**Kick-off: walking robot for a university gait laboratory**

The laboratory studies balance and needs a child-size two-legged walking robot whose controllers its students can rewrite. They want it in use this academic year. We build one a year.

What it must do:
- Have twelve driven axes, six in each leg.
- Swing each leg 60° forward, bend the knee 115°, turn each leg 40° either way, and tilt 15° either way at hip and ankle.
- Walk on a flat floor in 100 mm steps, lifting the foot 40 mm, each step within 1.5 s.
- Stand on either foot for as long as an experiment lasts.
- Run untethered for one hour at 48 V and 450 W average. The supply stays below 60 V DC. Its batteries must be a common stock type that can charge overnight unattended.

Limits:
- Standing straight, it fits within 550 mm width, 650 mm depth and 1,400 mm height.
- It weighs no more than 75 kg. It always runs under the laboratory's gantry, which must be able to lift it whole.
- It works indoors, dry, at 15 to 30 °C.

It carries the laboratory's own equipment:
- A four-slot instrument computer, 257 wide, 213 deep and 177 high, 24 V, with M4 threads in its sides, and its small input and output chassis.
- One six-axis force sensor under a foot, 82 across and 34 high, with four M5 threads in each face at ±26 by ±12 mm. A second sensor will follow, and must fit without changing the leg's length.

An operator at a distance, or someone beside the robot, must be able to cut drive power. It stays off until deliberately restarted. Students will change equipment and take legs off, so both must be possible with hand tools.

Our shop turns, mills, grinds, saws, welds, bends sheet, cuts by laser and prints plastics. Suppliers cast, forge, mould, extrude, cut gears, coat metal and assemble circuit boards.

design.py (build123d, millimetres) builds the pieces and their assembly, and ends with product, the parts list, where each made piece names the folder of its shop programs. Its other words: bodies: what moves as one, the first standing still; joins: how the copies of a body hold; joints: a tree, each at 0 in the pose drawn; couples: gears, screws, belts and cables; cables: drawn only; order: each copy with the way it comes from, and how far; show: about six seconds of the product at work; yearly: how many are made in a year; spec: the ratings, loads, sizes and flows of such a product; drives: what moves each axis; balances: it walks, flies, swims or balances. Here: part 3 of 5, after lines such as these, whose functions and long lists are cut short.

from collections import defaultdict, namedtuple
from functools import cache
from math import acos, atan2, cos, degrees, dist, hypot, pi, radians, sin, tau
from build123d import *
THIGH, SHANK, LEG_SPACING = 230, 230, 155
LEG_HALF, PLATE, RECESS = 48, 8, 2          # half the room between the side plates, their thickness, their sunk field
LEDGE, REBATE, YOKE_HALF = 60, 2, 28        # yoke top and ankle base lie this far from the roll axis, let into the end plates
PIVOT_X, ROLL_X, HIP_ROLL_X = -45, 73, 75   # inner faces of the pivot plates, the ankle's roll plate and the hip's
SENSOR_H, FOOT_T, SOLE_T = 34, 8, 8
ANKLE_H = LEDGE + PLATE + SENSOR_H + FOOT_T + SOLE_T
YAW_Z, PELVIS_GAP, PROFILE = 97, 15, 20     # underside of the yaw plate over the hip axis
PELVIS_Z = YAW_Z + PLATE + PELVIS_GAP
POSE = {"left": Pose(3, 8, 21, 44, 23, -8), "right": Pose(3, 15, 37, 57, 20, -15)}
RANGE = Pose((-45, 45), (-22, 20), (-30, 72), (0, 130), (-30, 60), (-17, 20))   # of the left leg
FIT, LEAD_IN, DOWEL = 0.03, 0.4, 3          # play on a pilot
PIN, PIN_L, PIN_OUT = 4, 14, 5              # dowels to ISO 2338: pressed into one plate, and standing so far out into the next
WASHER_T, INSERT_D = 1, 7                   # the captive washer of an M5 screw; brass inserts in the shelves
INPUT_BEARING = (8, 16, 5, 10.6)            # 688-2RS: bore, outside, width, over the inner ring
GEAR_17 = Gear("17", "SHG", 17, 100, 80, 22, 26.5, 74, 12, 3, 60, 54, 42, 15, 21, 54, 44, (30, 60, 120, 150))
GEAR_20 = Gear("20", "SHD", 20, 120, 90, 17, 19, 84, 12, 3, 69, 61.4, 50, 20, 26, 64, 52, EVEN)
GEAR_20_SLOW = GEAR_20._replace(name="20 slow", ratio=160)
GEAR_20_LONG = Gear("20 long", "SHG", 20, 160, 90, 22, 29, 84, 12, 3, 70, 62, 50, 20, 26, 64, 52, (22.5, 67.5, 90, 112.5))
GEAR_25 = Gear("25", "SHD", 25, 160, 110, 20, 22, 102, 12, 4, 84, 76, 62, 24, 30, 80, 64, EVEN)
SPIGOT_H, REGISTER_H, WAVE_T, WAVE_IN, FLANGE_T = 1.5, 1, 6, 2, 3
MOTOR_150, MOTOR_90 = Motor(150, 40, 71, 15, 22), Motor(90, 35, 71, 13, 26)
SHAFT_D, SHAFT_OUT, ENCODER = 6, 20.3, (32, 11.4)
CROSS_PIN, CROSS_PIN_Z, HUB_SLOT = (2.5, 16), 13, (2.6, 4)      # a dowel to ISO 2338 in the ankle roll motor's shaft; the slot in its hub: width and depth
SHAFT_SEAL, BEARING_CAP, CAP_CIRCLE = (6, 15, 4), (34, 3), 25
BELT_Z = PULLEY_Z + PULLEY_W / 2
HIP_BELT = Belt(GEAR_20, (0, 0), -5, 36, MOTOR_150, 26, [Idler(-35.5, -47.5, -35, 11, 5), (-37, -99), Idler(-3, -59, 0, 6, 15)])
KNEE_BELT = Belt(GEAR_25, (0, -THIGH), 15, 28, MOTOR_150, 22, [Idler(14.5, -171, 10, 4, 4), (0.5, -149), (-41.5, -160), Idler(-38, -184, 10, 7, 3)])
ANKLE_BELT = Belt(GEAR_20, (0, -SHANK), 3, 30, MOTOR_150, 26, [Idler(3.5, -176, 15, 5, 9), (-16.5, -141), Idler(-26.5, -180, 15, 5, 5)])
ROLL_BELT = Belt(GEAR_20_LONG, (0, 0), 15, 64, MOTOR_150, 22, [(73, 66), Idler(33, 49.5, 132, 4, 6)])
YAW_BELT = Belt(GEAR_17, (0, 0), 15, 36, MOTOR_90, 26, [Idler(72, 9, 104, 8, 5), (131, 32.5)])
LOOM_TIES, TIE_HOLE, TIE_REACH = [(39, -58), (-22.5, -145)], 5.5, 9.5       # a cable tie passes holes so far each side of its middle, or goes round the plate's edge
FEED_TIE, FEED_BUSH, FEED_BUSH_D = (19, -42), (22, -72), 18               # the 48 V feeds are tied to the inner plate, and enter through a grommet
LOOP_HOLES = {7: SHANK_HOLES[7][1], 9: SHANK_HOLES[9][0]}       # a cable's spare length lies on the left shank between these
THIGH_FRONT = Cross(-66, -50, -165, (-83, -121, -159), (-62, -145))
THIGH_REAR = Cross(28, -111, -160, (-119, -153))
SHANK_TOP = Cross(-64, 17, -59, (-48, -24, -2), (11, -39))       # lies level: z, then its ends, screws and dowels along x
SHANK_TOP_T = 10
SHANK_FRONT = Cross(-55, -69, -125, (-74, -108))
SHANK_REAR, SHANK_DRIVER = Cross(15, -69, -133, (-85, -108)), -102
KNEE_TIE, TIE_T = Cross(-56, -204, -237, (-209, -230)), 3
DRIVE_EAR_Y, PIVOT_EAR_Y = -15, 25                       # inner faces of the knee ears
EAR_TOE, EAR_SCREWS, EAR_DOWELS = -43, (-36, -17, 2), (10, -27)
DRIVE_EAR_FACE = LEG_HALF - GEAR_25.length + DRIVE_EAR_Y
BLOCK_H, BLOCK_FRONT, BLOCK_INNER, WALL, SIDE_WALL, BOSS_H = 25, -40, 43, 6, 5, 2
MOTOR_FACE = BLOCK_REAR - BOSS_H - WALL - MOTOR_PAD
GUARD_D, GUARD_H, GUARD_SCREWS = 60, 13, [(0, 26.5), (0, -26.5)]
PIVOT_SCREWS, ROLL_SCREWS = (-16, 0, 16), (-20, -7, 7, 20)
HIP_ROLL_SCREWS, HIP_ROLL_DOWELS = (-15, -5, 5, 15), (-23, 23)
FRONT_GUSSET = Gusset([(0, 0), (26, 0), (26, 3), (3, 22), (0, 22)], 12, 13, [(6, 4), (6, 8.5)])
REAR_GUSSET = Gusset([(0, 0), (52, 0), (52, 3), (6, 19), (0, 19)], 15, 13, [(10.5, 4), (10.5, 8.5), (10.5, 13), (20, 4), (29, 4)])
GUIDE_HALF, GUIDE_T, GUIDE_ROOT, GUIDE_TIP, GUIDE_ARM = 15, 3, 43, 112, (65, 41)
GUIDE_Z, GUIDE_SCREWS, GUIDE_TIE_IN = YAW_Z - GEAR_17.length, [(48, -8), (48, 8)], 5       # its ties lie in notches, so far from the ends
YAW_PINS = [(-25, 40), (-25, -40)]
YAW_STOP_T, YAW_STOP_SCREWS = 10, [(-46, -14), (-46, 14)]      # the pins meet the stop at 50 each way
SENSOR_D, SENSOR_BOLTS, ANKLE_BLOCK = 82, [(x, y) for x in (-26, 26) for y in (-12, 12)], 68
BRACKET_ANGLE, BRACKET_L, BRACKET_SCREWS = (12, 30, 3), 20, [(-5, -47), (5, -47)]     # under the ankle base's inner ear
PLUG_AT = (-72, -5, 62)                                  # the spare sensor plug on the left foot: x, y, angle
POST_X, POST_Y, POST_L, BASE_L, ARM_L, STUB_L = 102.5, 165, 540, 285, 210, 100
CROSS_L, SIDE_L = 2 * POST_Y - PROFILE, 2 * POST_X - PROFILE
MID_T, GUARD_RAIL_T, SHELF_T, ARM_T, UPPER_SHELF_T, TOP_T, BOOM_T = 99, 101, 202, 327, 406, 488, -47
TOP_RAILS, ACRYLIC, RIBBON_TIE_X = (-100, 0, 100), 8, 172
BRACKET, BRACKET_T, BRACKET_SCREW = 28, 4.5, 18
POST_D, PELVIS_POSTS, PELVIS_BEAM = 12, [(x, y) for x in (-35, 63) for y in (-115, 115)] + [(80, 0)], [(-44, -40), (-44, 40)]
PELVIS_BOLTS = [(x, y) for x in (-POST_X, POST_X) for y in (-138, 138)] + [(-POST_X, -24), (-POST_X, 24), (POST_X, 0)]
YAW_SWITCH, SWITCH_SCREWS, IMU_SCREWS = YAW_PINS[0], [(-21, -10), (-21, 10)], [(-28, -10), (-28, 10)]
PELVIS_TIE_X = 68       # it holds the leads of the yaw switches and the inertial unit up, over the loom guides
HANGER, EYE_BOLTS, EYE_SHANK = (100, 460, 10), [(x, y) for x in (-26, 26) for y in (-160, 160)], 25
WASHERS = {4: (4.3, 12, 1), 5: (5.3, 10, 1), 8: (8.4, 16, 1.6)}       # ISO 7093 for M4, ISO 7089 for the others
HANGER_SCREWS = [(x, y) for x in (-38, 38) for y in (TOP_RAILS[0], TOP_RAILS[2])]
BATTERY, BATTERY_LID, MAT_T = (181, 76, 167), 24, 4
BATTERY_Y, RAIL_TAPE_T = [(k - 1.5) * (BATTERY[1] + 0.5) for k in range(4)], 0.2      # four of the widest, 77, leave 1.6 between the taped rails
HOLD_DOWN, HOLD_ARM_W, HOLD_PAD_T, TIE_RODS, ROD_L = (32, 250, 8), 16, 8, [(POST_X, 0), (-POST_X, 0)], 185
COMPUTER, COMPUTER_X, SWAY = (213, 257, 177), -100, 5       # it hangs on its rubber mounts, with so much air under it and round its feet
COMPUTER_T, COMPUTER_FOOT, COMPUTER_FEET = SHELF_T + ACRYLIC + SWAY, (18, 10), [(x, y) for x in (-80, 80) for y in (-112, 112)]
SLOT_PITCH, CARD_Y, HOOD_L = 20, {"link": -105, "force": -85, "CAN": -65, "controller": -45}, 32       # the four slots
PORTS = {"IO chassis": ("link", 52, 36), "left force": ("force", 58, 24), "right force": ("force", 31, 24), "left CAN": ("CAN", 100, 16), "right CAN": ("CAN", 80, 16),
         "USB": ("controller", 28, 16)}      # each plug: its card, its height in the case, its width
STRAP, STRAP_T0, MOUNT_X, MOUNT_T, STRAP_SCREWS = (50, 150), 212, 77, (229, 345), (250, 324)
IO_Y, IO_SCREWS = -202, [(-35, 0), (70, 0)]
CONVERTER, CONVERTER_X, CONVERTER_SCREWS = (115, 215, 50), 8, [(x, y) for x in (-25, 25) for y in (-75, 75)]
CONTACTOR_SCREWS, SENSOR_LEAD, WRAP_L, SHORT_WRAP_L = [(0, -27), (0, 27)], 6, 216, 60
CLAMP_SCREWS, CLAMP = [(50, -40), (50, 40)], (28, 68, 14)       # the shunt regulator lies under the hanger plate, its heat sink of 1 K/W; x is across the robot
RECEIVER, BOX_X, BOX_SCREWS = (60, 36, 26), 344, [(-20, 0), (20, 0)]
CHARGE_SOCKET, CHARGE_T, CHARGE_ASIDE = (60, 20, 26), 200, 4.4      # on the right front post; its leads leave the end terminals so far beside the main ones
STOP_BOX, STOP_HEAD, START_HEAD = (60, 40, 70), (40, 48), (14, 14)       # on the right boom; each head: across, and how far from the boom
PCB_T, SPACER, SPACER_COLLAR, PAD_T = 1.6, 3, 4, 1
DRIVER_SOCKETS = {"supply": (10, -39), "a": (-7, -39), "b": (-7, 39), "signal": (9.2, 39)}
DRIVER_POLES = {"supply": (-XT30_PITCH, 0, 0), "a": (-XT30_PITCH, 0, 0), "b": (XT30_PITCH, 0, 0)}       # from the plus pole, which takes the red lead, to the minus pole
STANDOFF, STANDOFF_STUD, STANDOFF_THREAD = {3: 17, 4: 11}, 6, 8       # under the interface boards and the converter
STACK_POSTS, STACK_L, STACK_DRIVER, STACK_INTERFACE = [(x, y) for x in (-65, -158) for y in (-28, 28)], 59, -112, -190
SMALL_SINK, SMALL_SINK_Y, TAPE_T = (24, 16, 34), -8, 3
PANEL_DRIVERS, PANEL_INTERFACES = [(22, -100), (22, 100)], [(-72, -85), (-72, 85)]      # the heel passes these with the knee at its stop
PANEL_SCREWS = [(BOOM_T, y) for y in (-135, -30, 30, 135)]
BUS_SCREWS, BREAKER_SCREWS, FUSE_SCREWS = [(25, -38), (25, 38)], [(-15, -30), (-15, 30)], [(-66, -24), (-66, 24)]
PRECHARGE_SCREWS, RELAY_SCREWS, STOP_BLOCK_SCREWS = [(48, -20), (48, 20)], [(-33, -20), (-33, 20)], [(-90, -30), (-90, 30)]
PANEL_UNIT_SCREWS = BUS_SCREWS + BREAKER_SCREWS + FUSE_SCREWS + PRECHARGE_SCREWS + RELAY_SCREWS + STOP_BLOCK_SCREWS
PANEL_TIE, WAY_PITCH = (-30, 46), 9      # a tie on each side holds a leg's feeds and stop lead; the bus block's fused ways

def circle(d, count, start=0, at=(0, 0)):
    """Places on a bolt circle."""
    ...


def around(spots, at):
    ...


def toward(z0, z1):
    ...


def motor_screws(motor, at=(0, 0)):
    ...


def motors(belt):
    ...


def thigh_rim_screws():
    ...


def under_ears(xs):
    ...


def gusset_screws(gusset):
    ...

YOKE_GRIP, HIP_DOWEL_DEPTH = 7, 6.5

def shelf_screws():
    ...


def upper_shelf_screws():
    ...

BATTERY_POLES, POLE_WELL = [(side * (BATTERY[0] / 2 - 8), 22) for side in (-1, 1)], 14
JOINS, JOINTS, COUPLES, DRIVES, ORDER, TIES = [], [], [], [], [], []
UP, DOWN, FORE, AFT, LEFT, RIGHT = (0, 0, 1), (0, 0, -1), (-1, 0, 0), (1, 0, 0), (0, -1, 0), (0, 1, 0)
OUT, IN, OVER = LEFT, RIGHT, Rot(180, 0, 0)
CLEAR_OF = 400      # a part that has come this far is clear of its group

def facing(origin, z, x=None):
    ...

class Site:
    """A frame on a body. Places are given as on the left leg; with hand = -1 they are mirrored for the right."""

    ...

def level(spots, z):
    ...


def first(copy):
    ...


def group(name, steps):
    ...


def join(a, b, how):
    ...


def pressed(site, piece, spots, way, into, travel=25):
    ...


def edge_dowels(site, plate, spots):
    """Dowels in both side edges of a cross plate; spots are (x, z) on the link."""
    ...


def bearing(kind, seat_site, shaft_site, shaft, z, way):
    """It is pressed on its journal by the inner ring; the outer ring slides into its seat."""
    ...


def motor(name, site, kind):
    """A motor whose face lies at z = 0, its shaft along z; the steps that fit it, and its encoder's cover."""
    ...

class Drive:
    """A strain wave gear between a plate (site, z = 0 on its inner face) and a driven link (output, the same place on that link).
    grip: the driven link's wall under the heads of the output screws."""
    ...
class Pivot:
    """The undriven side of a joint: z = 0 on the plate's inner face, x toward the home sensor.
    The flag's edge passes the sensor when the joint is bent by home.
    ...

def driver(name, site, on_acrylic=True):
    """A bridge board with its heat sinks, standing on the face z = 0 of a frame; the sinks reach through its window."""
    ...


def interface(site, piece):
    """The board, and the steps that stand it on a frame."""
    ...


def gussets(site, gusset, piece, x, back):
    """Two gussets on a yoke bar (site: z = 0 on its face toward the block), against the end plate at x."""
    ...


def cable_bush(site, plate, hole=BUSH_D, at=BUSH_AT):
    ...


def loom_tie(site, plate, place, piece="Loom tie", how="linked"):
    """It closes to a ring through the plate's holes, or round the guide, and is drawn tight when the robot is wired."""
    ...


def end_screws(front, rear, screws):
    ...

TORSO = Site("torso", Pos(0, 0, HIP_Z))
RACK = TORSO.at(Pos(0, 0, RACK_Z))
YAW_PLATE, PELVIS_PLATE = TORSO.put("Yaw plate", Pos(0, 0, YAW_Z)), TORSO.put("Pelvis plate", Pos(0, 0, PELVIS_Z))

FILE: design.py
class Leg:
    def __init__(self, side):
        self.side, self.hand, pose = side, 1 if side == "left" else -1, POSE[side]
        self.pelvis = Site("torso", TORSO.frame * Pos(0, -self.hand * LEG_SPACING / 2, 0), self.hand)
        self.joints, site = {}, self.pelvis
        chain = [("hip yaw", "yoke", 0, UP, pose.yaw, RANGE.yaw), ("hip roll", "hip", 0, AFT, pose.roll, RANGE.roll), ("hip pitch", "thigh", 0, RIGHT, pose.hip, RANGE.hip),
                 ("knee", "shank", THIGH, LEFT, pose.knee, RANGE.knee), ("ankle pitch", "ankle", SHANK, RIGHT, pose.ankle, RANGE.ankle), ("ankle roll", "foot", 0, AFT, pose.tilt, RANGE.tilt)]
        for joint, link, drop, axis, angle, (low, high) in chain:
            if self.hand < 0 and not axis[1]:
                low, high = -high, -low
            frame = site.frame * Pos(0, 0, -drop) * Rot(*[angle * a for a in axis])
            parent, site = site, Site(f"{side} {link}", frame, self.hand)
            setattr(self, link, site)
            self.joints[joint] = {"name": f"{side} {joint}", "type": "hinge", "on": parent.body, "moves": site.body, "at": site.point(),
                                  "axis": site.unmirrored().way(axis), "range": [low - angle, high - angle]}
            JOINTS.append(self.joints[joint])
        self.build_yoke()
        self.build_shank()
        self.build_thigh()

    def name(self, what):
        return f"{self.side} {what}"

    def handed(self, piece):
        return f"{self.side.capitalize()} {piece}"

    @staticmethod
    def outer(site, drop=0, turn=0):
        return site.at(Pos(0, -LEG_HALF, -drop) * Rot(90, 0, turn))

    @staticmethod
    def inner(site, drop=0, turn=0):
        return site.at(Pos(0, LEG_HALF, -drop) * Rot(-90, 0, turn))

    def side_screws(self, site, spots, m, length, sunk, way):
        return site.screws(m, length, [(x, way[1] * (LEG_HALF + PLATE - sunk), z) for x, z in spots], way)

    def build_yoke(self):
        bar = self.yoke.at(Pos(0, 0, LEDGE))
        self.yoke_top = bar.put("Yoke top")
        self.yaw_motor = self.pelvis.at(Pos(*motors(YAW_BELT)[0], YAW_Z + 2 * BELT_Z) * OVER)
        self.yaw = Drive(self.name("hip yaw"), GEAR_17, self.pelvis.at(Pos(0, 0, YAW_Z)), self.yoke.at(Pos(0, 0, YAW_Z)), self.yoke_top, YAW_BELT.clock, YOKE_GRIP)
        self.yaw.belted(YAW_BELT, "Hip yaw", self.yaw_motor).drives(self.joints["hip yaw"], 9.8, 19, 160)
        pad = self.yoke.at(Pos(0, 0, GUIDE_Z))
        guide = pad.put("Loom guide", Pos(0, 0, GUIDE_T / 2), flat=True)
        loom_tie(pad, guide, facing((GUIDE_TIP - GUIDE_TIE_IN, 0, 0), AFT, IN), "Guide tie", "tie")
        loom_tie(pad, guide, facing((GUIDE_ARM[0], GUIDE_ARM[1] - GUIDE_TIE_IN, 0), OUT, AFT), "Guide tie", "tie")
        yoke = group(self.name("yoke top"), [first(self.yoke_top), self.yaw.pin, pressed(bar, "Yaw pin", level(YAW_PINS, 0), UP, self.yoke_top),
                                             *gussets(bar, FRONT_GUSSET, "Front gusset", PIVOT_X, 1), pad.step(guide, UP, 20), pad.screws(3, 8, level(GUIDE_SCREWS, GUIDE_T))])
        under = self.yaw_switch = self.yaw.site.at(Pos(*YAW_SWITCH))
        plate = self.yaw.site.unmirrored()
        self.yaw_steps = [*self.yaw.steps, under.step(under.put("Yaw switch"), DOWN, 20), under.screws(3, 12, level(SWITCH_SCREWS, -5), DOWN),
                          plate.step(plate.put("Yaw stop", facing((YAW_STOP_SCREWS[0][0], 0, 0), AFT, RIGHT)), DOWN, 40), plate.screws(4, 14, level(YAW_STOP_SCREWS, PLATE)),
                          bar.step(yoke, DOWN, 60), self.yaw.fasten]

    def build_foot(self):
        """Sole, foot, sensor or block, and ankle base."""
        foot, bar = self.foot.at(Pos(0, 0, SOLE_T - ANKLE_H)), self.foot.at(Pos(0, 0, -LEDGE) * OVER)
        plate, sole = foot.put("Foot"), foot.put("Sole", Pos(0, 0, -SOLE_T))
        join(sole, plate, "glue")
        between = foot.unmirrored().put("Ankle block" if self.hand > 0 else "Force sensor", Pos(0, 0, FOOT_T))
        guard = bar.put("Foot guard", Pos(0, 0, PLATE) * Rot(0, 0, 90 - 90 * self.hand))
        base = group(self.name("ankle base"), [first(bar.put("Ankle base")), *gussets(bar, FRONT_GUSSET, "Front gusset", PIVOT_X, 1), *gussets(bar, REAR_GUSSET, "Rear gusset", ROLL_X, -1),
                                               bar.step(guard, UP, 20), bar.screws(3, 6, level(BRACKET_SCREWS, PLATE + BRACKET_ANGLE[2]), travel=40)])
        steps = [first(plate), foot.step(between, UP, 50), foot.screws(5, 16, level(SENSOR_BOLTS, 0), DOWN, "Sunk screw"), foot.step(sole, DOWN, 20),
                 foot.step(base, UP, 50), bar.screws(5, 12, level(SENSOR_BOLTS, 4), DOWN)]
        if self.hand > 0:
            self.plug = foot.at(Pos(*PLUG_AT[:2], FOOT_T) * Rot(0, 0, PLUG_AT[2]))
            plug, tape = self.plug.put("Sensor plug"), self.plug.put("Plug tape")
            join(tape, plate, "glue")
            join(tape, plug, "glue")
            steps += [foot.step(plug, UP, 30), foot.step(tape, UP, 30)]
        return group(self.name("foot"), steps)

    def build_ankle_roll(self, cross):
        """The motor lies in the cross block and turns the wave generator directly; the heel plate's bearing takes its thrust."""
        gear, side = GEAR_20_SLOW, self.ankle.at(facing((ROLL_X, 0, 0), AFT, OUT))
        plate = self.heel.put("Ankle roll plate")
        roll = Drive(self.name("ankle roll"), gear, self.heel, side, cross, 15, BOSS_H + WALL, skip=1)
        self.roll_motor, register = side.at(Pos(0, 0, MOTOR_FACE - ROLL_X)), REGISTER_H - gear.length
        rotor_site, case, rotor, motor_step, cover = motor(self.name("ankle roll motor"), self.roll_motor, MOTOR_150)
        motor_step["put"] += cover["put"]       # nothing is pressed on this shaft, so its cover stays on
        roll.input, roll.by = side.on(rotor_site.body), [case, rotor]
        hub, pin = roll.input.put("Motor hub"), rotor_site.put("Cross pin", facing((-CROSS_PIN[1] / 2, 0, CROSS_PIN_Z), AFT))
        join(pin, rotor, "glue")        # it is pushed in by hand with retaining compound, and the wave generator's bore shuts it in
        cam = group(self.name("ankle roll cam"), roll.cam(roll.input, hub))
        roll.drives(self.joints["ankle roll"], 21, 45, 240)
        width, cap = INPUT_BEARING[2], self.heel.at(Pos(0, 0, INPUT_BEARING[2]))
        # The gear is built up on the heel plate first, so that an anvil backs the hub through the gear's mouth while its bearing is pressed on
        reducer = group(self.name("ankle roll gear"), [
            first(plate), *roll.mount, side.step(cam, DOWN, 40), bearing("Input", self.heel, roll.input, hub, 0, UP), roll.input.screws(5, 8, [(0, 0, width)], kind="Button screw"),
            cap.step(cap.put("Bearing cap"), UP, 15), cap.screws(3, 8, level(circle(CAP_CIRCLE, 3), BEARING_CAP[1]), kind="Sunk screw")])
        return roll.pin, [motor_step, side.screws(3, 14, level(motor_screws(MOTOR_150), register), kind="Sunk screw"),
                          pressed(side, "Shaft seal", [(0, 0, register - SHAFT_SEAL[2] - LEAD_IN)], UP, cross), side.step(pin, FORE, 25), side.step(reducer, UP, 60), roll.fasten]

    def build_shank(self):
        shank, ankle = self.shank, self.ankle
        cross = ankle.put("Cross block", flat=True)
        plate, inner_plate = self.outer(shank).put(self.handed("shank drive plate")), self.inner(shank).put(self.handed("shank inner plate"))
        self.pitch = Drive(self.name("ankle pitch"), GEAR_20, self.outer(shank, SHANK), self.outer(ankle, 0, 180), cross, ANKLE_BELT.clock, BOSS_H + SIDE_WALL, 25, skip=1)
        self.pitch.belted(ANKLE_BELT, "Ankle").drives(self.joints["ankle pitch"], 18, 60, 250)
        self.heel, self.toe = self.foot.at(facing((ROLL_X, 0, 0), AFT, DOWN)), self.foot.at(facing((PIVOT_X, 0, 0), FORE, DOWN))
        roll_pin, roll_steps = self.build_ankle_roll(cross)
        toe_plate = self.toe.put("Pivot plate")
        self.ankle_pivot = Pivot(inner_plate, self.inner(shank, SHANK, -90), self.inner(ankle, 0, -90))
        self.toe_pivot = Pivot(toe_plate, self.toe, ankle.at(facing((PIVOT_X, 0, 0), FORE, DOWN)))
        block_group = group(self.name("ankle block"), [first(cross), self.pitch.pin, roll_pin, *self.ankle_pivot.stub_steps])
        toe = group(self.name("ankle pivot"), [first(toe_plate), cable_bush(self.toe, toe_plate)])
        self.shank_driver = shank.at(facing((SHANK_REAR.x - PLATE / 2, 0, SHANK_DRIVER), FORE))
        rear = group(self.name("shank back"), [first(shank.put("Shank rear plate", facing((SHANK_REAR.x + PLATE / 2, 0, 0), FORE))), *driver(self.name("shank driver"), self.shank_driver, False)])
        foot = self.build_foot()
        loop = [cable_bush(self.outer(shank).at(Pos(*at, PLATE - RECESS) * OVER), plate, hole, (0, 0)) for hole, at in LOOP_HOLES.items() if self.hand > 0]
        top_screws, front_screws, rear_screws = [(x, SHANK_TOP.x) for x in SHANK_TOP.screws], *[[(c.x, z) for z in c.screws] for c in (SHANK_FRONT, SHANK_REAR)]
        lower = group(self.name("lower leg"), [
            first(plate), *loop, *self.pitch.steps, shank.step(block_group, IN), self.pitch.fasten, *roll_steps, *self.toe_pivot.stub_steps, self.toe.step(toe, UP, 40), *self.toe_pivot.sensor,
            self.foot.step(foot, DOWN, 100), *end_screws(self.toe, self.heel, ROLL_SCREWS), self.heel.screws(3, 14, level(gusset_screws(REAR_GUSSET), PLATE)),
            shank.step(shank.put("Shank front plate", facing((SHANK_FRONT.x + PLATE / 2, 0, 0), FORE)), IN, 150), self.side_screws(shank, front_screws, 3, 12, 3.2, OUT)])
        guard = self.ankle_pivot.site.at(Pos(0, 0, PLATE))
        # The back, with the driver on it, goes in last, and comes out rearward on its leads to be plugged and unplugged
        self.shank_steps = [shank.step(lower, OUT), self.side_screws(shank, top_screws, 4, 12, 4, OUT), shank.step(inner_plate, IN, 60),
                            self.side_screws(shank, top_screws, 4, 12, 4, IN), self.side_screws(shank, front_screws, 3, 12, 3.2, IN), *self.ankle_pivot.sensor,
                            guard.step(guard.put("Sensor guard"), UP, 30), guard.screws(3, 20, level(GUARD_SCREWS, GUARD_H), dry=True),
                            shank.step(rear, AFT, 60), *[self.side_screws(shank, rear_screws, 3, 12, 3.2, way) for way in (OUT, IN)]]

    def build_stack(self):
        """Driver and thigh board under their clear frame, on the thigh's front."""
        face = THIGH_FRONT.x - PLATE / 2 - STACK_L
        site = self.thigh.at(facing((face, 0, 0), FORE))
        self.thigh_driver, self.thigh_interface = (self.thigh.at(facing((face, 0, z), AFT)) for z in (STACK_DRIVER, STACK_INTERFACE))
        frame, posts = site.put("Driver frame"), [site.put("Stack post", Pos(*at, -STACK_L)) for at in STACK_POSTS]
        board, board_steps = interface(self.thigh_interface, "Thigh board")
        tape, sink = (site.put(piece, Pos(STACK_INTERFACE, SMALL_SINK_Y, z - STANDOFF[3])) for piece, z in (("Sink tape", 0), ("Small heat sink", TAPE_T)))
        for a, b in [(post, frame) for post in posts] + [(tape, board), (sink, tape)]:
            join(a, b, "glue")
        stack = group(self.name("thigh stack"), [first(frame), site.step(posts, DOWN, 20), *driver(self.name("thigh driver"), self.thigh_driver), *board_steps,
                                                 site.step(tape, UP, 40), site.step(sink, UP, 40)])
        return [site.step(stack, UP, 60), site.screws(4, 75, level(STACK_POSTS, ACRYLIC), dry=True)]

    def build_knee(self, inner_plate):
        """Both ears and the shank's side plates are dowelled to the top plate, each by a hole and a slot, which keeps the gear and the pivot on one axis."""
        shank, under = self.shank, SHANK_TOP.x - SHANK_TOP_T / 2
        drive_ear = shank.put(self.handed("knee drive ear"), Pos(0, DRIVE_EAR_Y, 0) * Rot(90, 0, 0))
        pivot_ear = shank.put(self.handed("knee pivot ear"), Pos(0, PIVOT_EAR_Y, 0) * Rot(-90, 0, 0))
        top = shank.put("Shank top plate", Pos(0, 0, SHANK_TOP.x), flat=True)
        self.knee = Drive(self.name("knee"), GEAR_25, self.outer(self.thigh, THIGH), self.outer(shank), drive_ear, KNEE_BELT.clock, DRIVE_EAR_FACE)
        self.knee.belted(KNEE_BELT, "Knee").drives(self.joints["knee"], 53, 110, 205)
        self.knee_pivot = Pivot(inner_plate, self.inner(self.thigh, THIGH, -90), self.inner(shank, 0, -90), home=90)
        (drive_pins, drive_screws), (pivot_pins, pivot_screws) = (
            (pressed(shank, "Dowel 4x14", level(under_ears(EAR_DOWELS)[k::2], under + SHANK_TOP_T + PIN_L - PIN_OUT), DOWN, ear),
             shank.screws(4, 20, level(under_ears(EAR_SCREWS)[k::2], under), DOWN)) for k, ear in enumerate((drive_ear, pivot_ear)))
        driven = group(self.name("knee drive ear"), [first(drive_ear), self.knee.pin, drive_pins])
        idle = group(self.name("knee pivot ear"), [first(pivot_ear), pivot_pins, *self.knee_pivot.stub_steps])
        fork = group(self.name("shank top"), [first(top), *edge_dowels(shank, top, [(x, SHANK_TOP.x) for x in SHANK_TOP.dowels]), shank.step(idle, UP, 30), pivot_screws])
        return [self.thigh.step(driven, IN, 100), self.knee.fasten, shank.step(fork, DOWN, 140), drive_screws]

    def build_thigh(self):
        hip, thigh = self.hip, self.thigh
        cross = hip.put("Hip block", flat=True)
        plate, inner_plate = self.outer(thigh).put(self.handed("thigh drive plate")), self.inner(thigh).put(self.handed("thigh inner plate"))
        self.hip_pitch = pitch = Drive(self.name("hip pitch"), GEAR_20, self.outer(thigh), self.outer(hip, 0, 180), cross, HIP_BELT.clock, BOSS_H + SIDE_WALL, 25, skip=1)
        pitch.belted(HIP_BELT, "Hip pitch").drives(self.joints["hip pitch"], 22, 60, 250)
        knee_steps = self.build_knee(inner_plate)
        self.back, self.front = self.yoke.at(facing((HIP_ROLL_X, 0, 0), AFT, UP)), self.yoke.at(facing((PIVOT_X, 0, 0), FORE, UP))
        back_plate, front_plate = self.back.put(self.handed("hip roll plate")), self.front.put("Pivot plate")
        self.hip_roll = roll = Drive(self.name("hip roll"), GEAR_20_LONG, self.back, hip.at(facing((HIP_ROLL_X, 0, 0), AFT, IN)), cross, ROLL_BELT.clock, BOSS_H + WALL)
        roll.belted(ROLL_BELT, "Hip roll").drives(self.joints["hip roll"], 61, 100, 90)

        self.hip_pivot = Pivot(inner_plate, self.inner(thigh, 0, 90), self.inner(hip, 0, 90))
        self.front_pivot = Pivot(front_plate, self.front, hip.at(facing((PIVOT_X, 0, 0), FORE, UP)))
        block_group = group(self.name("hip block"), [first(cross), pitch.pin, roll.pin, *self.hip_pivot.stub_steps])
        motor_ties = [roll.motors[0].put("Motor tie", Pos(0, 0, z), flat=True) for z in (-48, -30)]
        for tie in motor_ties:
            join(tie, roll.by[0], "tie")
        for (x, z), turn in zip((*LOOM_TIES, FEED_TIE), (0, 0, 180)):
            loom_tie(thigh, inner_plate, Pos(x, LEG_HALF, z) * Rot(0, turn, 0))
        grommet = cable_bush(self.inner(thigh), inner_plate, FEED_BUSH_D, (FEED_BUSH[0], -FEED_BUSH[1]))
        roll_group = group(self.name("hip roll drive"), [first(back_plate), *roll.steps, {"put": motor_ties, "in_place": "tied"}])
        front = group(self.name("hip pivot"), [first(front_plate), cable_bush(self.front, front_plate)])
        thigh_front, thigh_rear = (thigh.put(f"Thigh {end} plate", facing((c.x + PLATE / 2, 0, 0), FORE)) for end, c in (("front", THIGH_FRONT), ("rear", THIGH_REAR)))
        dowelled = group(self.name("thigh front"), [first(thigh_front), *edge_dowels(thigh, thigh_front, [(THIGH_FRONT.x, z) for z in THIGH_FRONT.dowels])])
        tie = thigh.at(facing((KNEE_TIE.x, 0, 0), FORE))
        whole = group(self.name("leg"), [
            first(plate), *pitch.steps, *self.knee.steps, thigh.step(block_group, IN), pitch.fasten, self.back.step(roll_group, UP, 150), roll.fasten,
            *self.front_pivot.stub_steps, self.front.step(front, UP, 40), *self.front_pivot.sensor, *knee_steps, thigh.step(dowelled, IN, 150), thigh.step(thigh_rear, IN, 150),
            self.side_screws(thigh, thigh_rim_screws(), 3, 12, 3.2, OUT), thigh.step(inner_plate, IN, 60), self.side_screws(thigh, thigh_rim_screws(), 3, 12, 3.2, IN),
            *self.hip_pivot.sensor, *self.knee_pivot.sensor, grommet, tie.step(tie.put("Knee tie"), UP, 20),
            tie.screws(3, 8, [(x, y * (LEG_HALF + PLATE / 2), TIE_T) for x in KNEE_TIE.screws for y in (1, -1)]), *self.shank_steps, *self.build_stack()])
        # The hip's dowels stand out behind, so that they can be pulled when a leg comes off
        pins = pressed(self.back, "Dowel 4x20", [(LEDGE + PLATE / 2, y, REBATE - HIP_DOWEL_DEPTH) for y in HIP_ROLL_DOWELS], UP, self.yoke_top)
        self.hang = [self.yoke.step(whole, DOWN, 200), pins, *end_screws(self.front, self.back, HIP_ROLL_SCREWS)]


class Rack:
    """The torso's frame of slotted profiles. Each rail gets its slot nuts before it goes in."""

    def __init__(self):
        self.rails = []

    def rail(self, piece, length, centre, along, way, travel=60):
        nuts = RACK.step([], along, length + 10)
        self.rails.append((Vector(centre), Vector(along), length, nuts))
        copy = RACK.put(piece, facing(centre, along))
        return RACK.step(group(f"{copy} with nuts", [first(copy), nuts]), way, travel)

    def copy(self, step):
        return step["put"][0][1:-len(" with nuts")]

    def nut(self, spot, normal):
        """A nut under the spot, if that lies on a rail's face."""
        for centre, along, length, nuts in self.rails:
            off = Vector(spot) - Vector(normal) * PROFILE / 2 - centre
            if off.cross(along).length < 0.01 and off.length < length / 2:
                nuts["put"].append(RACK.put("Slot nut M5", facing(spot, tuple(normal), tuple(along))))
                return True

    def bolts(self, spots, way, grip, dry=False, travel=32):
        """Screws that end 5 inside the slots; those that hold a plate have captive washers."""
        for spot in spots:
            self.nut(spot, way)
        washer = WASHER_T * (grip >= PLATE)
        return RACK.screws(5, 2 * round((grip + washer + 5) / 2), [Vector(p) + Vector(way) * grip for p in spots], way, "Washer screw" if washer else "Screw", travel, dry=dry)

    def brackets(self, corners, reach=BRACKET_SCREW, lock=0):
        """Corner brackets, each as (corner, way of one leg, way of the other). lock: the length of an upright leg's screw, if it enters the post's core."""
        steps = []
        for corner, a, b in corners:
            steps.append(RACK.step(RACK.put("Corner bracket", facing(corner, b, a)), tuple((Vector(a) + Vector(b)).normalized()), 25))
            side = Vector(a).cross(Vector(b))
            side *= 60 if side.dot(Vector(corner[0], corner[1], 1)) > 0 else -60
            for leg, normal, out in ((a, b, reach), (b, a, BRACKET_SCREW)):
                spot = Vector(corner) + Vector(leg) * out
                in_shelf = not self.nut(spot, normal)
                length = lock if lock and leg[2] else 12 if in_shelf else 10
                steps.append(RACK.screws(5, length, [spot + Vector(normal) * BRACKET_T], normal, travel=32 if out < BRACKET_SCREW else max(26, length + 14), then=tuple(side), dry=in_shelf))
        return steps

    def stick(self, piece, rail, centre, normal):
        copy = RACK.put(piece, facing(centre, normal))
        join(copy, self.copy(rail), "glue")
        return RACK.step(copy, normal, 10)

    def wrap(self, piece, rail, centre, along, how="glue"):
        copy = RACK.put(piece, facing(centre, along))
        join(copy, self.copy(rail), how)
        return {"put": [copy], "in_place": "wound"}


def inserts(site, shelf, spots):
    step = site.fit("Insert M5", level(spots, 0), UP, 15)
    for insert in step["put"]:
        join(insert, shelf, "glue")
    return [first(shelf), step]


def build_pelvis(legs):
    yaw_site = TORSO.at(Pos(0, 0, YAW_Z))
    loom_tie(yaw_site, YAW_PLATE, facing((PELVIS_TIE_X, 0, PLATE), AFT, LEFT))
    upper = group("pelvis plate", [first(PELVIS_PLATE), *[s for leg in legs for s in leg.yaw.far_steps]])
    return [first(YAW_PLATE), *[s for leg in legs for s in leg.yaw_steps], yaw_site.step(yaw_site.put("Inertial unit"), DOWN, 30), yaw_site.screws(3, 12, level(IMU_SCREWS, -5), DOWN),
            yaw_site.fit("Pelvis post", level(PELVIS_POSTS, PLATE), UP, 30), yaw_site.step(yaw_site.put("Pelvis beam", Pos(0, 0, PLATE)), UP, 30),
            TORSO.step(upper, UP, 60), TORSO.screws(5, 25, level(PELVIS_POSTS + PELVIS_BEAM, PELVIS_Z + PLATE - 5))]


def build_rack(legs):
    rack, half, sides = Rack(), PROFILE / 2, (-1, 1)
    inner_x, outer_x, inner_y, stub_x = SIDE_L / 2, POST_X + half, CROSS_L / 2, BASE_L / 2 + half
    corners = [(i, j) for i in sides for j in sides]

    # Base, posts and the rails round the batteries
    steps = [rack.rail("Cross rail", CROSS_L, (i * POST_X, 0, 0), RIGHT, UP) for i in sides]
    steps.append(rack.bolts(level(PELVIS_BOLTS, -half), DOWN, PLATE))
    bases = {j: rack.rail("Base rail", BASE_L, (0, j * POST_Y, 0), AFT, (0, j, 0)) for j in sides}
    steps += bases.values()
    steps += rack.brackets([((i * outer_x, j * inner_y, 0), (i, 0, 0), (0, -j, 0)) for i, j in corners])
    posts = {(i, j): rack.rail("Post", POST_L, (i * POST_X, j * POST_Y, half + POST_L / 2), UP, UP) for i, j in corners}
    steps += posts.values()
    steps += rack.brackets([((i * x, j * POST_Y, half), (i * out, 0, 0), UP) for i, j in corners for x, out in ((outer_x, 1), (inner_x, -1))], lock=14)
    steps += rack.brackets([((-POST_X, j * inner_y, half), (0, -j, 0), UP) for j in sides])
    mids = {j: rack.rail("Side rail", SIDE_L, (0, j * POST_Y, MID_T), AFT, (0, j, 0)) for j in sides}
    steps += mids.values()
    steps += rack.brackets([((i * inner_x, j * POST_Y, MID_T + k * half), (-i, 0, 0), (0, 0, k)) for i, j in corners for k in sides])
    steps += [rack.wrap("Rail tape", mids[j], (0, j * POST_Y, MID_T), AFT) for j in sides]
    steps += [rack.stick("Foam strip", bases[j], (5, j * POST_Y, half), UP) for j in sides]
    steps.append(rack.stick("Masking tape", bases[-1], (-12, -POST_Y - half, -8), LEFT))
    steps += [rack.wrap("Post tape", posts[-1, j], (-POST_X, j * POST_Y, 152), UP) for j in sides]
    steps.append(rack.rail("Guard rail", CROSS_L + 2 * PROFILE, (outer_x + half, 0, GUARD_RAIL_T), RIGHT, AFT))
    steps += rack.brackets([((outer_x, j * POST_Y, GUARD_RAIL_T - half), AFT, DOWN) for j in sides], half)

    # Stubs and booms
    steps += [rack.rail("Stub rail", STUB_L, (stub_x, j * POST_Y, BOOM_T - half + STUB_L / 2), UP, AFT) for j in sides]
    steps += rack.brackets([((BASE_L / 2, j * POST_Y, -half), FORE, DOWN) for j in sides])
    steps.append(rack.rail("Cross rail", CROSS_L, (stub_x, 0, BOOM_T), RIGHT, AFT))
    steps += rack.brackets([((stub_x, j * inner_y, BOOM_T + half), (0, -j, 0), UP) for j in sides])
    boom_end = stub_x + half + ARM_L
    booms = {j: rack.rail("Boom", ARM_L, (boom_end - ARM_L / 2, j * POST_Y, BOOM_T), AFT, AFT) for j in sides}
    steps += booms.values()
    steps += rack.brackets([((stub_x + half, j * POST_Y, BOOM_T + half), AFT, UP) for j in sides])
    steps.append(rack.wrap("Cable strap", booms[-1], (boom_end - 82, -POST_Y, BOOM_T), AFT, "tie"))
    steps.append(RADIO.step([RADIO.put(f"Receiver {part}") for part in ("box", "aerial", "socket")], UP, 40))
    steps.append(rack.bolts([(BOX_X + x, -POST_Y - half, BOOM_T) for x, _ in BOX_SCREWS], LEFT, BRACKET_T, dry=True))

    # The batteries' rear tie rod, and their mat. It lies loose, since the yaw belts are tensioned through the windows under it
    for spot in level(TIE_RODS, half):
        rack.nut(spot, UP)
    rear_rod, front_rod = level(TIE_RODS, half - 5 + ROD_L)
    steps.append(RACK.fit("Tie rod", [rear_rod], UP, 20))
    mat = RACK.put("Battery mat", Pos(0, 0, -half))
    join(mat, PELVIS_PLATE, "rests")
    steps.append(RACK.step(mat, UP, 600))

    # Shelf, computer, converter
    lower = RACK.at(Pos(0, 0, SHELF_T))
    module, plug, chassis = IO.put("IO module"), IO.put("IO plug"), IO.put("IO chassis")
    shelf = group("shelf", [*inserts(lower, lower.put("Shelf"), shelf_screws()), IO.step([chassis, module, plug], UP, 100), IO.screws(4, 14, level(IO_SCREWS, -ACRYLIC), DOWN, dry=True)])
    under = rack.brackets([((i * inner_x, j * POST_Y, SHELF_T), DOWN, (-i, 0, 0)) for i, j in corners] + [((-POST_X, j * inner_y, SHELF_T), DOWN, (0, -j, 0)) for j in sides])
    steps += [s for k, s in enumerate(under) if k % 3 < 2] + [RACK.step(shelf, UP, 400)] + under[2::3]
    for i, j in corners:
        steps.append(RACK.step(RACK.put("Computer strap", facing((0, j * inner_y, STRAP_T0 + STRAP[1] / 2), (0, -j, 0), (i, 0, 0))), (0, -j, 0), 30))
        steps.append(rack.bolts([(i * POST_X, j * inner_y, t) for t in STRAP_SCREWS], (0, -j, 0), ACRYLIC, dry=True))
    case = RACK.at(Pos(COMPUTER_X, 0, COMPUTER_T))
    cabinet = [case.put("Computer case"), case.put("Computer cards"), *[RACK.put("Computer foot", Pos(*at, COMPUTER_T)) for at in COMPUTER_FEET]]
    mounts = [RACK.fit("Rubber mount", [(i * MOUNT_X, j * COMPUTER[1] / 2, t) for i in sides for t in MOUNT_T], (0, j, 0), 15) for j in sides]
    steps.append(RACK.step(group("computer", [{"put": cabinet}, *mounts]), UP, 400))
    for j in sides:
        spots, out = [Vector(i * MOUNT_X, j * inner_y, t) for i in sides for t in MOUNT_T], (0, j, 0)
        steps += [RACK.fit("Wide washer M4", spots, out, 15), RACK.screws(4, 14, [p + Vector(out) * WASHERS[4][2] for p in spots], out, dry=True)]
    upper, feet = RACK.at(Pos(0, 0, UPPER_SHELF_T)), around(CONVERTER_SCREWS, (CONVERTER_X, 0))
    supply = group("converter", [first(upper.put("Converter", Pos(CONVERTER_X, 0, ACRYLIC + STANDOFF[4]))), upper.fit("Standoff M4", level(feet, ACRYLIC + STANDOFF[4]), DOWN, 12)])
    steps.append(RACK.step(group("upper shelf", [*inserts(upper, upper.put("Upper shelf"), upper_shelf_screws()), upper.step(supply, UP, 20), upper.screws(4, 14, level(feet, 0), DOWN, dry=True)]), UP, 200))
    steps += rack.brackets([((i * POST_X, j * inner_y, UPPER_SHELF_T + ACRYLIC), (0, -j, 0), UP) for i, j in corners])

    # Outrigger for the computer's cables, top rails and hanger
    arms = [rack.rail("Outrigger rail", ARM_L, (outer_x + ARM_L / 2, j * POST_Y, ARM_T), AFT, AFT) for j in sides]
    steps += arms
    steps += rack.brackets([((outer_x, j * POST_Y, ARM_T - half), AFT, DOWN) for j in sides])
    steps.append(rack.rail("Cross rail", CROSS_L, (outer_x + ARM_L - half, 0, ARM_T), RIGHT, AFT))
    steps += rack.brackets([((outer_x + ARM_L - PROFILE, j * inner_y, ARM_T), FORE, (0, -j, 0)) for j in sides])
    steps += [rack.rail("Cross rail", CROSS_L, (i * POST_X, 0, TOP_T), RIGHT, (i, 0, 0)) for i in sides]
    steps += rack.brackets([((i * POST_X, j * inner_y, TOP_T - half), (0, -j, 0), DOWN) for i, j in corners], lock=20)
    steps += rack.brackets([((-POST_X, j * inner_y, TOP_T + half), (0, -j, 0), UP) for j in sides])
    steps += [rack.rail("Side rail", SIDE_L, (0, y, TOP_T), AFT, UP) for y in TOP_RAILS]
    steps += rack.brackets([((i * inner_x, y + j * half, TOP_T), (-i, 0, 0), (0, j, 0)) for i in sides for y in TOP_RAILS for j in sides if y or j < 0])
    plate = RACK.at(Pos(0, 0, TOP_T + half))
    hanger = group("hanger", [first(plate.put("Hanger plate")), plate.fit("Eye bolt", level(EYE_BOLTS, HANGER[2]), UP, 30), plate.fit("Washer M8", level(EYE_BOLTS, 0), DOWN, 20),
                              plate.fit("Lock nut M8", level(EYE_BOLTS, -WASHERS[8][2]), DOWN, 20),
                              plate.step(plate.put("Contactor", Pos(0, 0, HANGER[2])), UP, 30), plate.screws(4, 12, level(CONTACTOR_SCREWS, HANGER[2] + 3)),
                              REGULATOR.step(REGULATOR.put("Shunt regulator"), UP, 30), REGULATOR.screws(4, 12, level(CLAMP_SCREWS, 3))])
    steps += [rack.wrap("Rail tie", posts[1, -1], (POST_X, -POST_Y, t), UP, "tie") for t in (57, 146)]
    steps.append(rack.wrap("Rail tie", arms[0], (RIBBON_TIE_X, -POST_Y, ARM_T), FORE, "tie"))
    steps += [RACK.step(hanger, UP, 100), rack.bolts(level(HANGER_SCREWS, TOP_T + half), UP, HANGER[2])]

    # The legs are hung while a straight driver still reaches the hips from behind; then the board panel and the stop button
    steps += [s for leg in legs for s in leg.hang]
    panel = PANEL.put("Board panel")
    fitted = [first(panel)]
    for j in sides:
        loom_tie(PANEL, panel, facing((PANEL_TIE[0], j * PANEL_TIE[1], 0), (j, 0, 0), (0, j, 0)))
    for k, at in enumerate(PANEL_DRIVERS, 1):
        fitted += driver(f"pelvis driver {k}", PANEL.at(Pos(*at, ACRYLIC)))
    for at in PANEL_INTERFACES:
        fitted += interface(PANEL.at(Pos(*at, ACRYLIC)), "Interface board")[1]
    fitted += [PANEL.step([PANEL.put(piece, Pos(0, 0, ACRYLIC)) for piece in ("Bus block", "Main breaker", "Converter fuse", "Precharge resistor", "Precharge relay", "Stop block")], UP, 40),
               PANEL.screws(4, 12, level(PANEL_UNIT_SCREWS, ACRYLIC + 3), dry=True)]
    steps += [RACK.step(group("board panel", fitted), AFT, 260), rack.bolts([(stub_x + half, y, t) for t, y in PANEL_SCREWS], AFT, ACRYLIC, dry=True),
              STOP.step([STOP.put(piece) for piece in ("Stop box", "Stop button", "Start button")], UP, 40),
              rack.bolts([(BOX_X + x, inner_y, BOOM_T) for x, _ in BOX_SCREWS], LEFT, BRACKET_T, dry=True, travel=STOP_BOX[2] + 10)]
    steps += [CHARGE.step(CHARGE.put("Charging socket"), UP, 40),
              rack.bolts([(-POST_X, POST_Y + half, CHARGE_T + x) for x, _ in BOX_SCREWS], RIGHT, BRACKET_T, dry=True)]

    # The batteries go in last, over the front rail; the outer ones are then pushed sideways, and the padded bar is drawn down on all four
    batteries = [[site.put("Battery case"), site.put("Battery lid"), *[site.put("Battery terminal", Pos(*at, BATTERY[2] - POLE_WELL)) for at in BATTERY_POLES]] for site in BATTERIES]
    forward = (-2 * BATTERY[0], 0, 0)
    for k, inward in ((0, 1), (3, -1), (1, 0), (2, 0)):
        join(batteries[k][0], mat, "rests")
        steps.append({"put": batteries[k], "path": [[0, 0, PROFILE - MAT_T + 2]] + [[0, inward * BATTERY[1], 0]] * abs(inward) + [list(forward)]})

    lids = RACK.at(Pos(0, 0, MAT_T - half + BATTERY[2]))
    bar, pad = lids.put("Hold-down bar", Pos(0, 0, HOLD_PAD_T)), lids.put("Hold-down pad")
    join(pad, bar, "glue")
    steps += [lids.step(group("hold-down", [first(bar), lids.step(pad, DOWN, 10)]), UP, 2, forward), RACK.fit("Tie rod", [front_rod], UP, 7, forward)]
    for x, y in TIE_RODS:
        z, away = HOLD_PAD_T + HOLD_DOWN[2], (toward(0, x) * 40, 0, 0)
        steps += [lids.fit("Washer M5", [(x, y, z)], UP, 14, away), lids.fit("Lock nut M5", [(x, y, z + WASHERS[5][2])], UP, 14, away)]

    # The terminals' covers come in over the lids, from the front and from the rear; those at the row's two ends pass a charging lead too
    for end, (x, y) in enumerate(BATTERY_POLES):
        covers = []
        for k, battery in enumerate(batteries):
            piece = "End terminal cover" if (k, end) in ((0, 0), (3, 1)) else "Terminal cover"
            covers.append(BATTERIES[k].put(piece, Pos(x, y, BATTERY[2] - POLE_WELL)))
            join(covers[-1], battery[1], "glue")
        steps.append(RACK.step(covers, UP, POLE_WELL + 1, (toward(0, x) * CLEAR_OF, 0, 0)))
    return steps


PANEL = RACK.at(facing((BASE_L / 2 + PROFILE, 0, 0), AFT))
RADIO, STOP = (RACK.at(facing((BOX_X, y - PROFILE / 2, BOOM_T), LEFT)) for y in (-POST_Y, POST_Y))
REGULATOR = RACK.at(facing((0, 0, TOP_T + PROFILE / 2), DOWN, RIGHT))
IO = RACK.at(Pos(0, IO_Y, SHELF_T + ACRYLIC))
CHARGE = RACK.at(facing((-POST_X, POST_Y + PROFILE / 2, CHARGE_T), RIGHT, UP))
BATTERIES = [RACK.at(Pos(0, y, MAT_T - PROFILE / 2)) for y in BATTERY_Y]
LEGS = [Leg("left"), Leg("right")]
MAIN_STEPS = build_pelvis(LEGS) + build_rack(LEGS)
ORDER += MAIN_STEPS + TIES

# ---------------------------------------------------------------- Cables
# Rails
#   48 V  four 12 V 17 Ah batteries in series -> 60 A fuse at the plus pole -> 50 A breaker, which is the main switch -> contactor -> bus block, in 6 mm2;
#         from its six 20 A fuses to the six driver boards in 1.5 mm2. The thigh's board takes most: 21 A for a moment, 10 A lasting
#   48 V  breaker -> precharge relay -> PTC resistor of 100 ohm -> bus block: it charges the drivers' 1.6 mF in a second, before the start button is pressed
#   48 V  bus block -> 5 A fuse -> shunt regulator, which burns what the motors give back above 56 V, as when the contactor is open; stuck on, its 9 A blow that fuse.
#         The batteries are charged with the breaker off
#   48 V  charging socket -> 10 A fuse -> plus pole of the first battery, and from the last one's minus pole back to the socket, in 1.5 mm2
#   48 V  breaker -> 10 A fuse -> 350 W converter, in 1.5 mm2; it stays on when the contactor drops
#   24 V  converter -> computer 6 A and IO chassis 1 A
#    5 V  USB port of the computer's controller, 0.5 A -> inertial unit, 0.1 A, in the lead that carries its data
#   24 V  converter -> 2 A fuse of the stop block -> stop leads -> two interface boards and two thigh boards, 0.2 A each. They make 5 V for encoders and home sensors,
#         and pass 24 V through the command leads to the drivers' gate supplies
# Stop circuit
#   24 V  watchdog output of the IO chassis -> contact of the radio stop receiver on the left boom -> stop button on the right boom -> READY
#         READY -> coil of the precharge relay -> minus of the stop block
#         READY -> start button, bridged by the contactor's auxiliary contact -> RUN -> contactor's coil, 0.15 A -> converter's minus
#         RUN -> IO chassis, which tells the computer; RUN -> stop block -> third core of the four stop leads -> an AND gate on each of those boards
#   The computer, the operator's handset or the button drops contactor and relay, which parts the bus from the batteries, and the gates take ENABLE off all six drivers,
#   whatever the controllers do. RUN stays off until the start button is pressed. Without ENABLE a bridge shorts its motor, on a gate supply that the 24 V keep up,
#   so the legs sink slowly to their stops; the robot is run under a gantry
# Each leg (there are no brakes; the computer's fan is inside it). A comparator on the driver limits each bridge's current, in both directions
#   driver on the panel   bridge a: hip yaw, 3 A             bridge b: hip roll, 5 A
#   driver on the thigh   bridge a: hip pitch, 8.5 A         bridge b: both knee motors in parallel, 12.7 A
#   driver in the shank   bridge a: ankle pitch, 10 A        bridge b: ankle roll, 6.7 A
#   interface on the panel   ribbon from the IO chassis; commands to the panel's driver; encoders and home sensors of hip yaw and hip roll
#   thigh board   blue CAN link from a port of the computer's CAN card; its own controller commands thigh and shank drivers, and reads encoders, currents and home sensors of the other four axes
#   the two knee motors share a belt, so only the front one's encoder is read
#   force sensor (on the left its spare plug): to a port of the computer's force sensor card; inertial unit: to the controller's USB port

CABLES = []
RED, DARK, BLUE, GREY, WHITE, PINK = (f"{colour} rubber" for colour in ("#c0201c", "black", "#16328c", "#77777a", "white", "#c9988a"))
RAINBOW = [f"{colour} rubber" for colour in ("#5a3420", "#c0201c", "#e07018", "#dcc020", "#1d8a45", "#1c4cb0", "#5c3088", "#88888a", "white", "black")]
Stop = namedtuple("Stop", "site at way across straight", defaults=(None, None, False))      # a terminal has the way in which its lead leaves, and the step from pole to pole


def via(site, *spots):
    return [Stop(site, spot) for spot in spots]


def cable(d, finishes, *stops):
    """Strands side by side from terminal to terminal, running smoothly through the stops between them."""
    points = [Vector(s.site.point(*s.at)) for s in stops]
    chords = [(b - a).normalized() for a, b in zip(points, points[1:])]
    ways = [Vector(stops[0].site.way(stops[0].way)), *[(a + b).normalized() for a, b in zip(chords, chords[1:])], -Vector(stops[-1].site.way(stops[-1].way))]
    for k, stop in enumerate(stops):
        if stop.straight:
            along = Vector(stop.site.way(stop.way))
            ways[k] = along * toward(0, along.dot(ways[k]))
    steps = []
    for stop, way in zip(stops, ways):
        if stop.across:
            steps.append(Vector(stop.site.way(stop.across)))
        else:
            steps.append((steps[-1] - way * steps[-1].dot(way)).normalized() * d if len(finishes) > 1 else Vector())
    for k, finish in enumerate(finishes):
        shift = k - (len(finishes) - 1) / 2
        CABLES.append({"d": d, "finish": finish, "through": [[s.site.body, [round(v, 1) for v in p + step * shift], [round(v, 3) for v in way]]
                                                              for s, p, way, step in zip(stops, points, ways, steps)]})


def pair(*stops, d=3):
    cable(d, [RED, DARK], *stops)


def lead(*stops, d=2.5, finish=GREY):
    cable(d, [finish], *stops)


def radial(site, r, z, angle, step=0):
    c, s = cos(radians(angle)), sin(radians(angle))
    return Stop(site, (r * c, r * s, z), (c, s, 0), step and (-step * s, step * c, 0))


def brushes(site, kind, angle):
    return radial(site, kind.d / 2, 3 - kind.length, angle, 4)


def encoder(site, kind, angle):
    return radial(site, ENCODER[0] / 2, -kind.length - ENCODER[1] / 2, angle)


def home(pivot):
    return Stop(pivot.site, (36, 0, PLATE + 4.5), AFT)


def socket(site, spacer, at, across=None, rise=20, toward=(0, 0)):
    """The last two stops of a lead that comes down onto a board from the side of toward."""
    site, z, lean = site.unmirrored(), spacer + PCB_T, (Vector(toward) - Vector(at)).normalized() * (0.4 * rise)
    return [Stop(site, (at[0] + lean.X, at[1] + lean.Y, z + rise)), Stop(site, (*at, z), UP, across)]


def bridge(site, name, toward=(0, 0)):
    return socket(site, SPACER, DRIVER_SOCKETS[name], DRIVER_POLES.get(name), 24, toward)


def bus(way):
    return Stop(PANEL, (BUS_SCREWS[0][0], way * WAY_PITCH, ACRYLIC + 24), UP, (8, 0, 0))


def stop_block(y):
    return Stop(PANEL, (STOP_BLOCK_SCREWS[0][0], y, ACRYLIC + 14), UP, (6, 0, 0))


def pole(battery, end, aside=0):
    x, y = BATTERY_POLES[end]
    return Stop(BATTERIES[battery], (x, y + aside, BATTERY[2] - 2), UP)


def port(name):
    card, height, _ = PORTS[name]
    return Stop(RACK, (COMPUTER_X + COMPUTER[0] + HOOD_L, CARD_Y[card], COMPUTER_T + height), AFT)


def converter(x):
    return Stop(RACK, (x, CONVERTER[1] / 2 + 14, UPPER_SHELF_T + 31), RIGHT, (7, 0, 0))


def threaded(piece, site, length, turns=(Location(),)):
    """Puts a sleeve on a straight run of a cable, along the site's z, and gives the stops at its two ends."""
    ORDER.extend({"put": [site.put(piece, turn)], "in_place": "threaded"} for turn in turns)
    return [Stop(site, (0, 0, z), UP, straight=True) for z in (-length / 2, length / 2)]


def sleeved(piece, spot, angle, length, turns=(Location(),)):
    """The same in the rack, on a run that rises at angle toward the rear."""
    return threaded(piece, RACK.at(Pos(*spot) * Rot(0, 90 - angle, 0)), length, turns)


def parted(plug, across=None):
    """The last stops of the cable that enters an in-line plug, and the first of the one that leaves it."""
    enters, leaves = (stop._replace(across=across) for stop in plug)
    return [enters, Stop(enters.site, (0, 0, -1), DOWN, across)], [Stop(enters.site, (0, 0, 1), UP, across), leaves]


def under_pelvis(site, y):
    """Aft through the tie under the yaw plate."""
    return [Stop(site, (PELVIS_TIE_X + x, y, YAW_Z - 3), AFT, straight=True) for x in (-6, 6)]
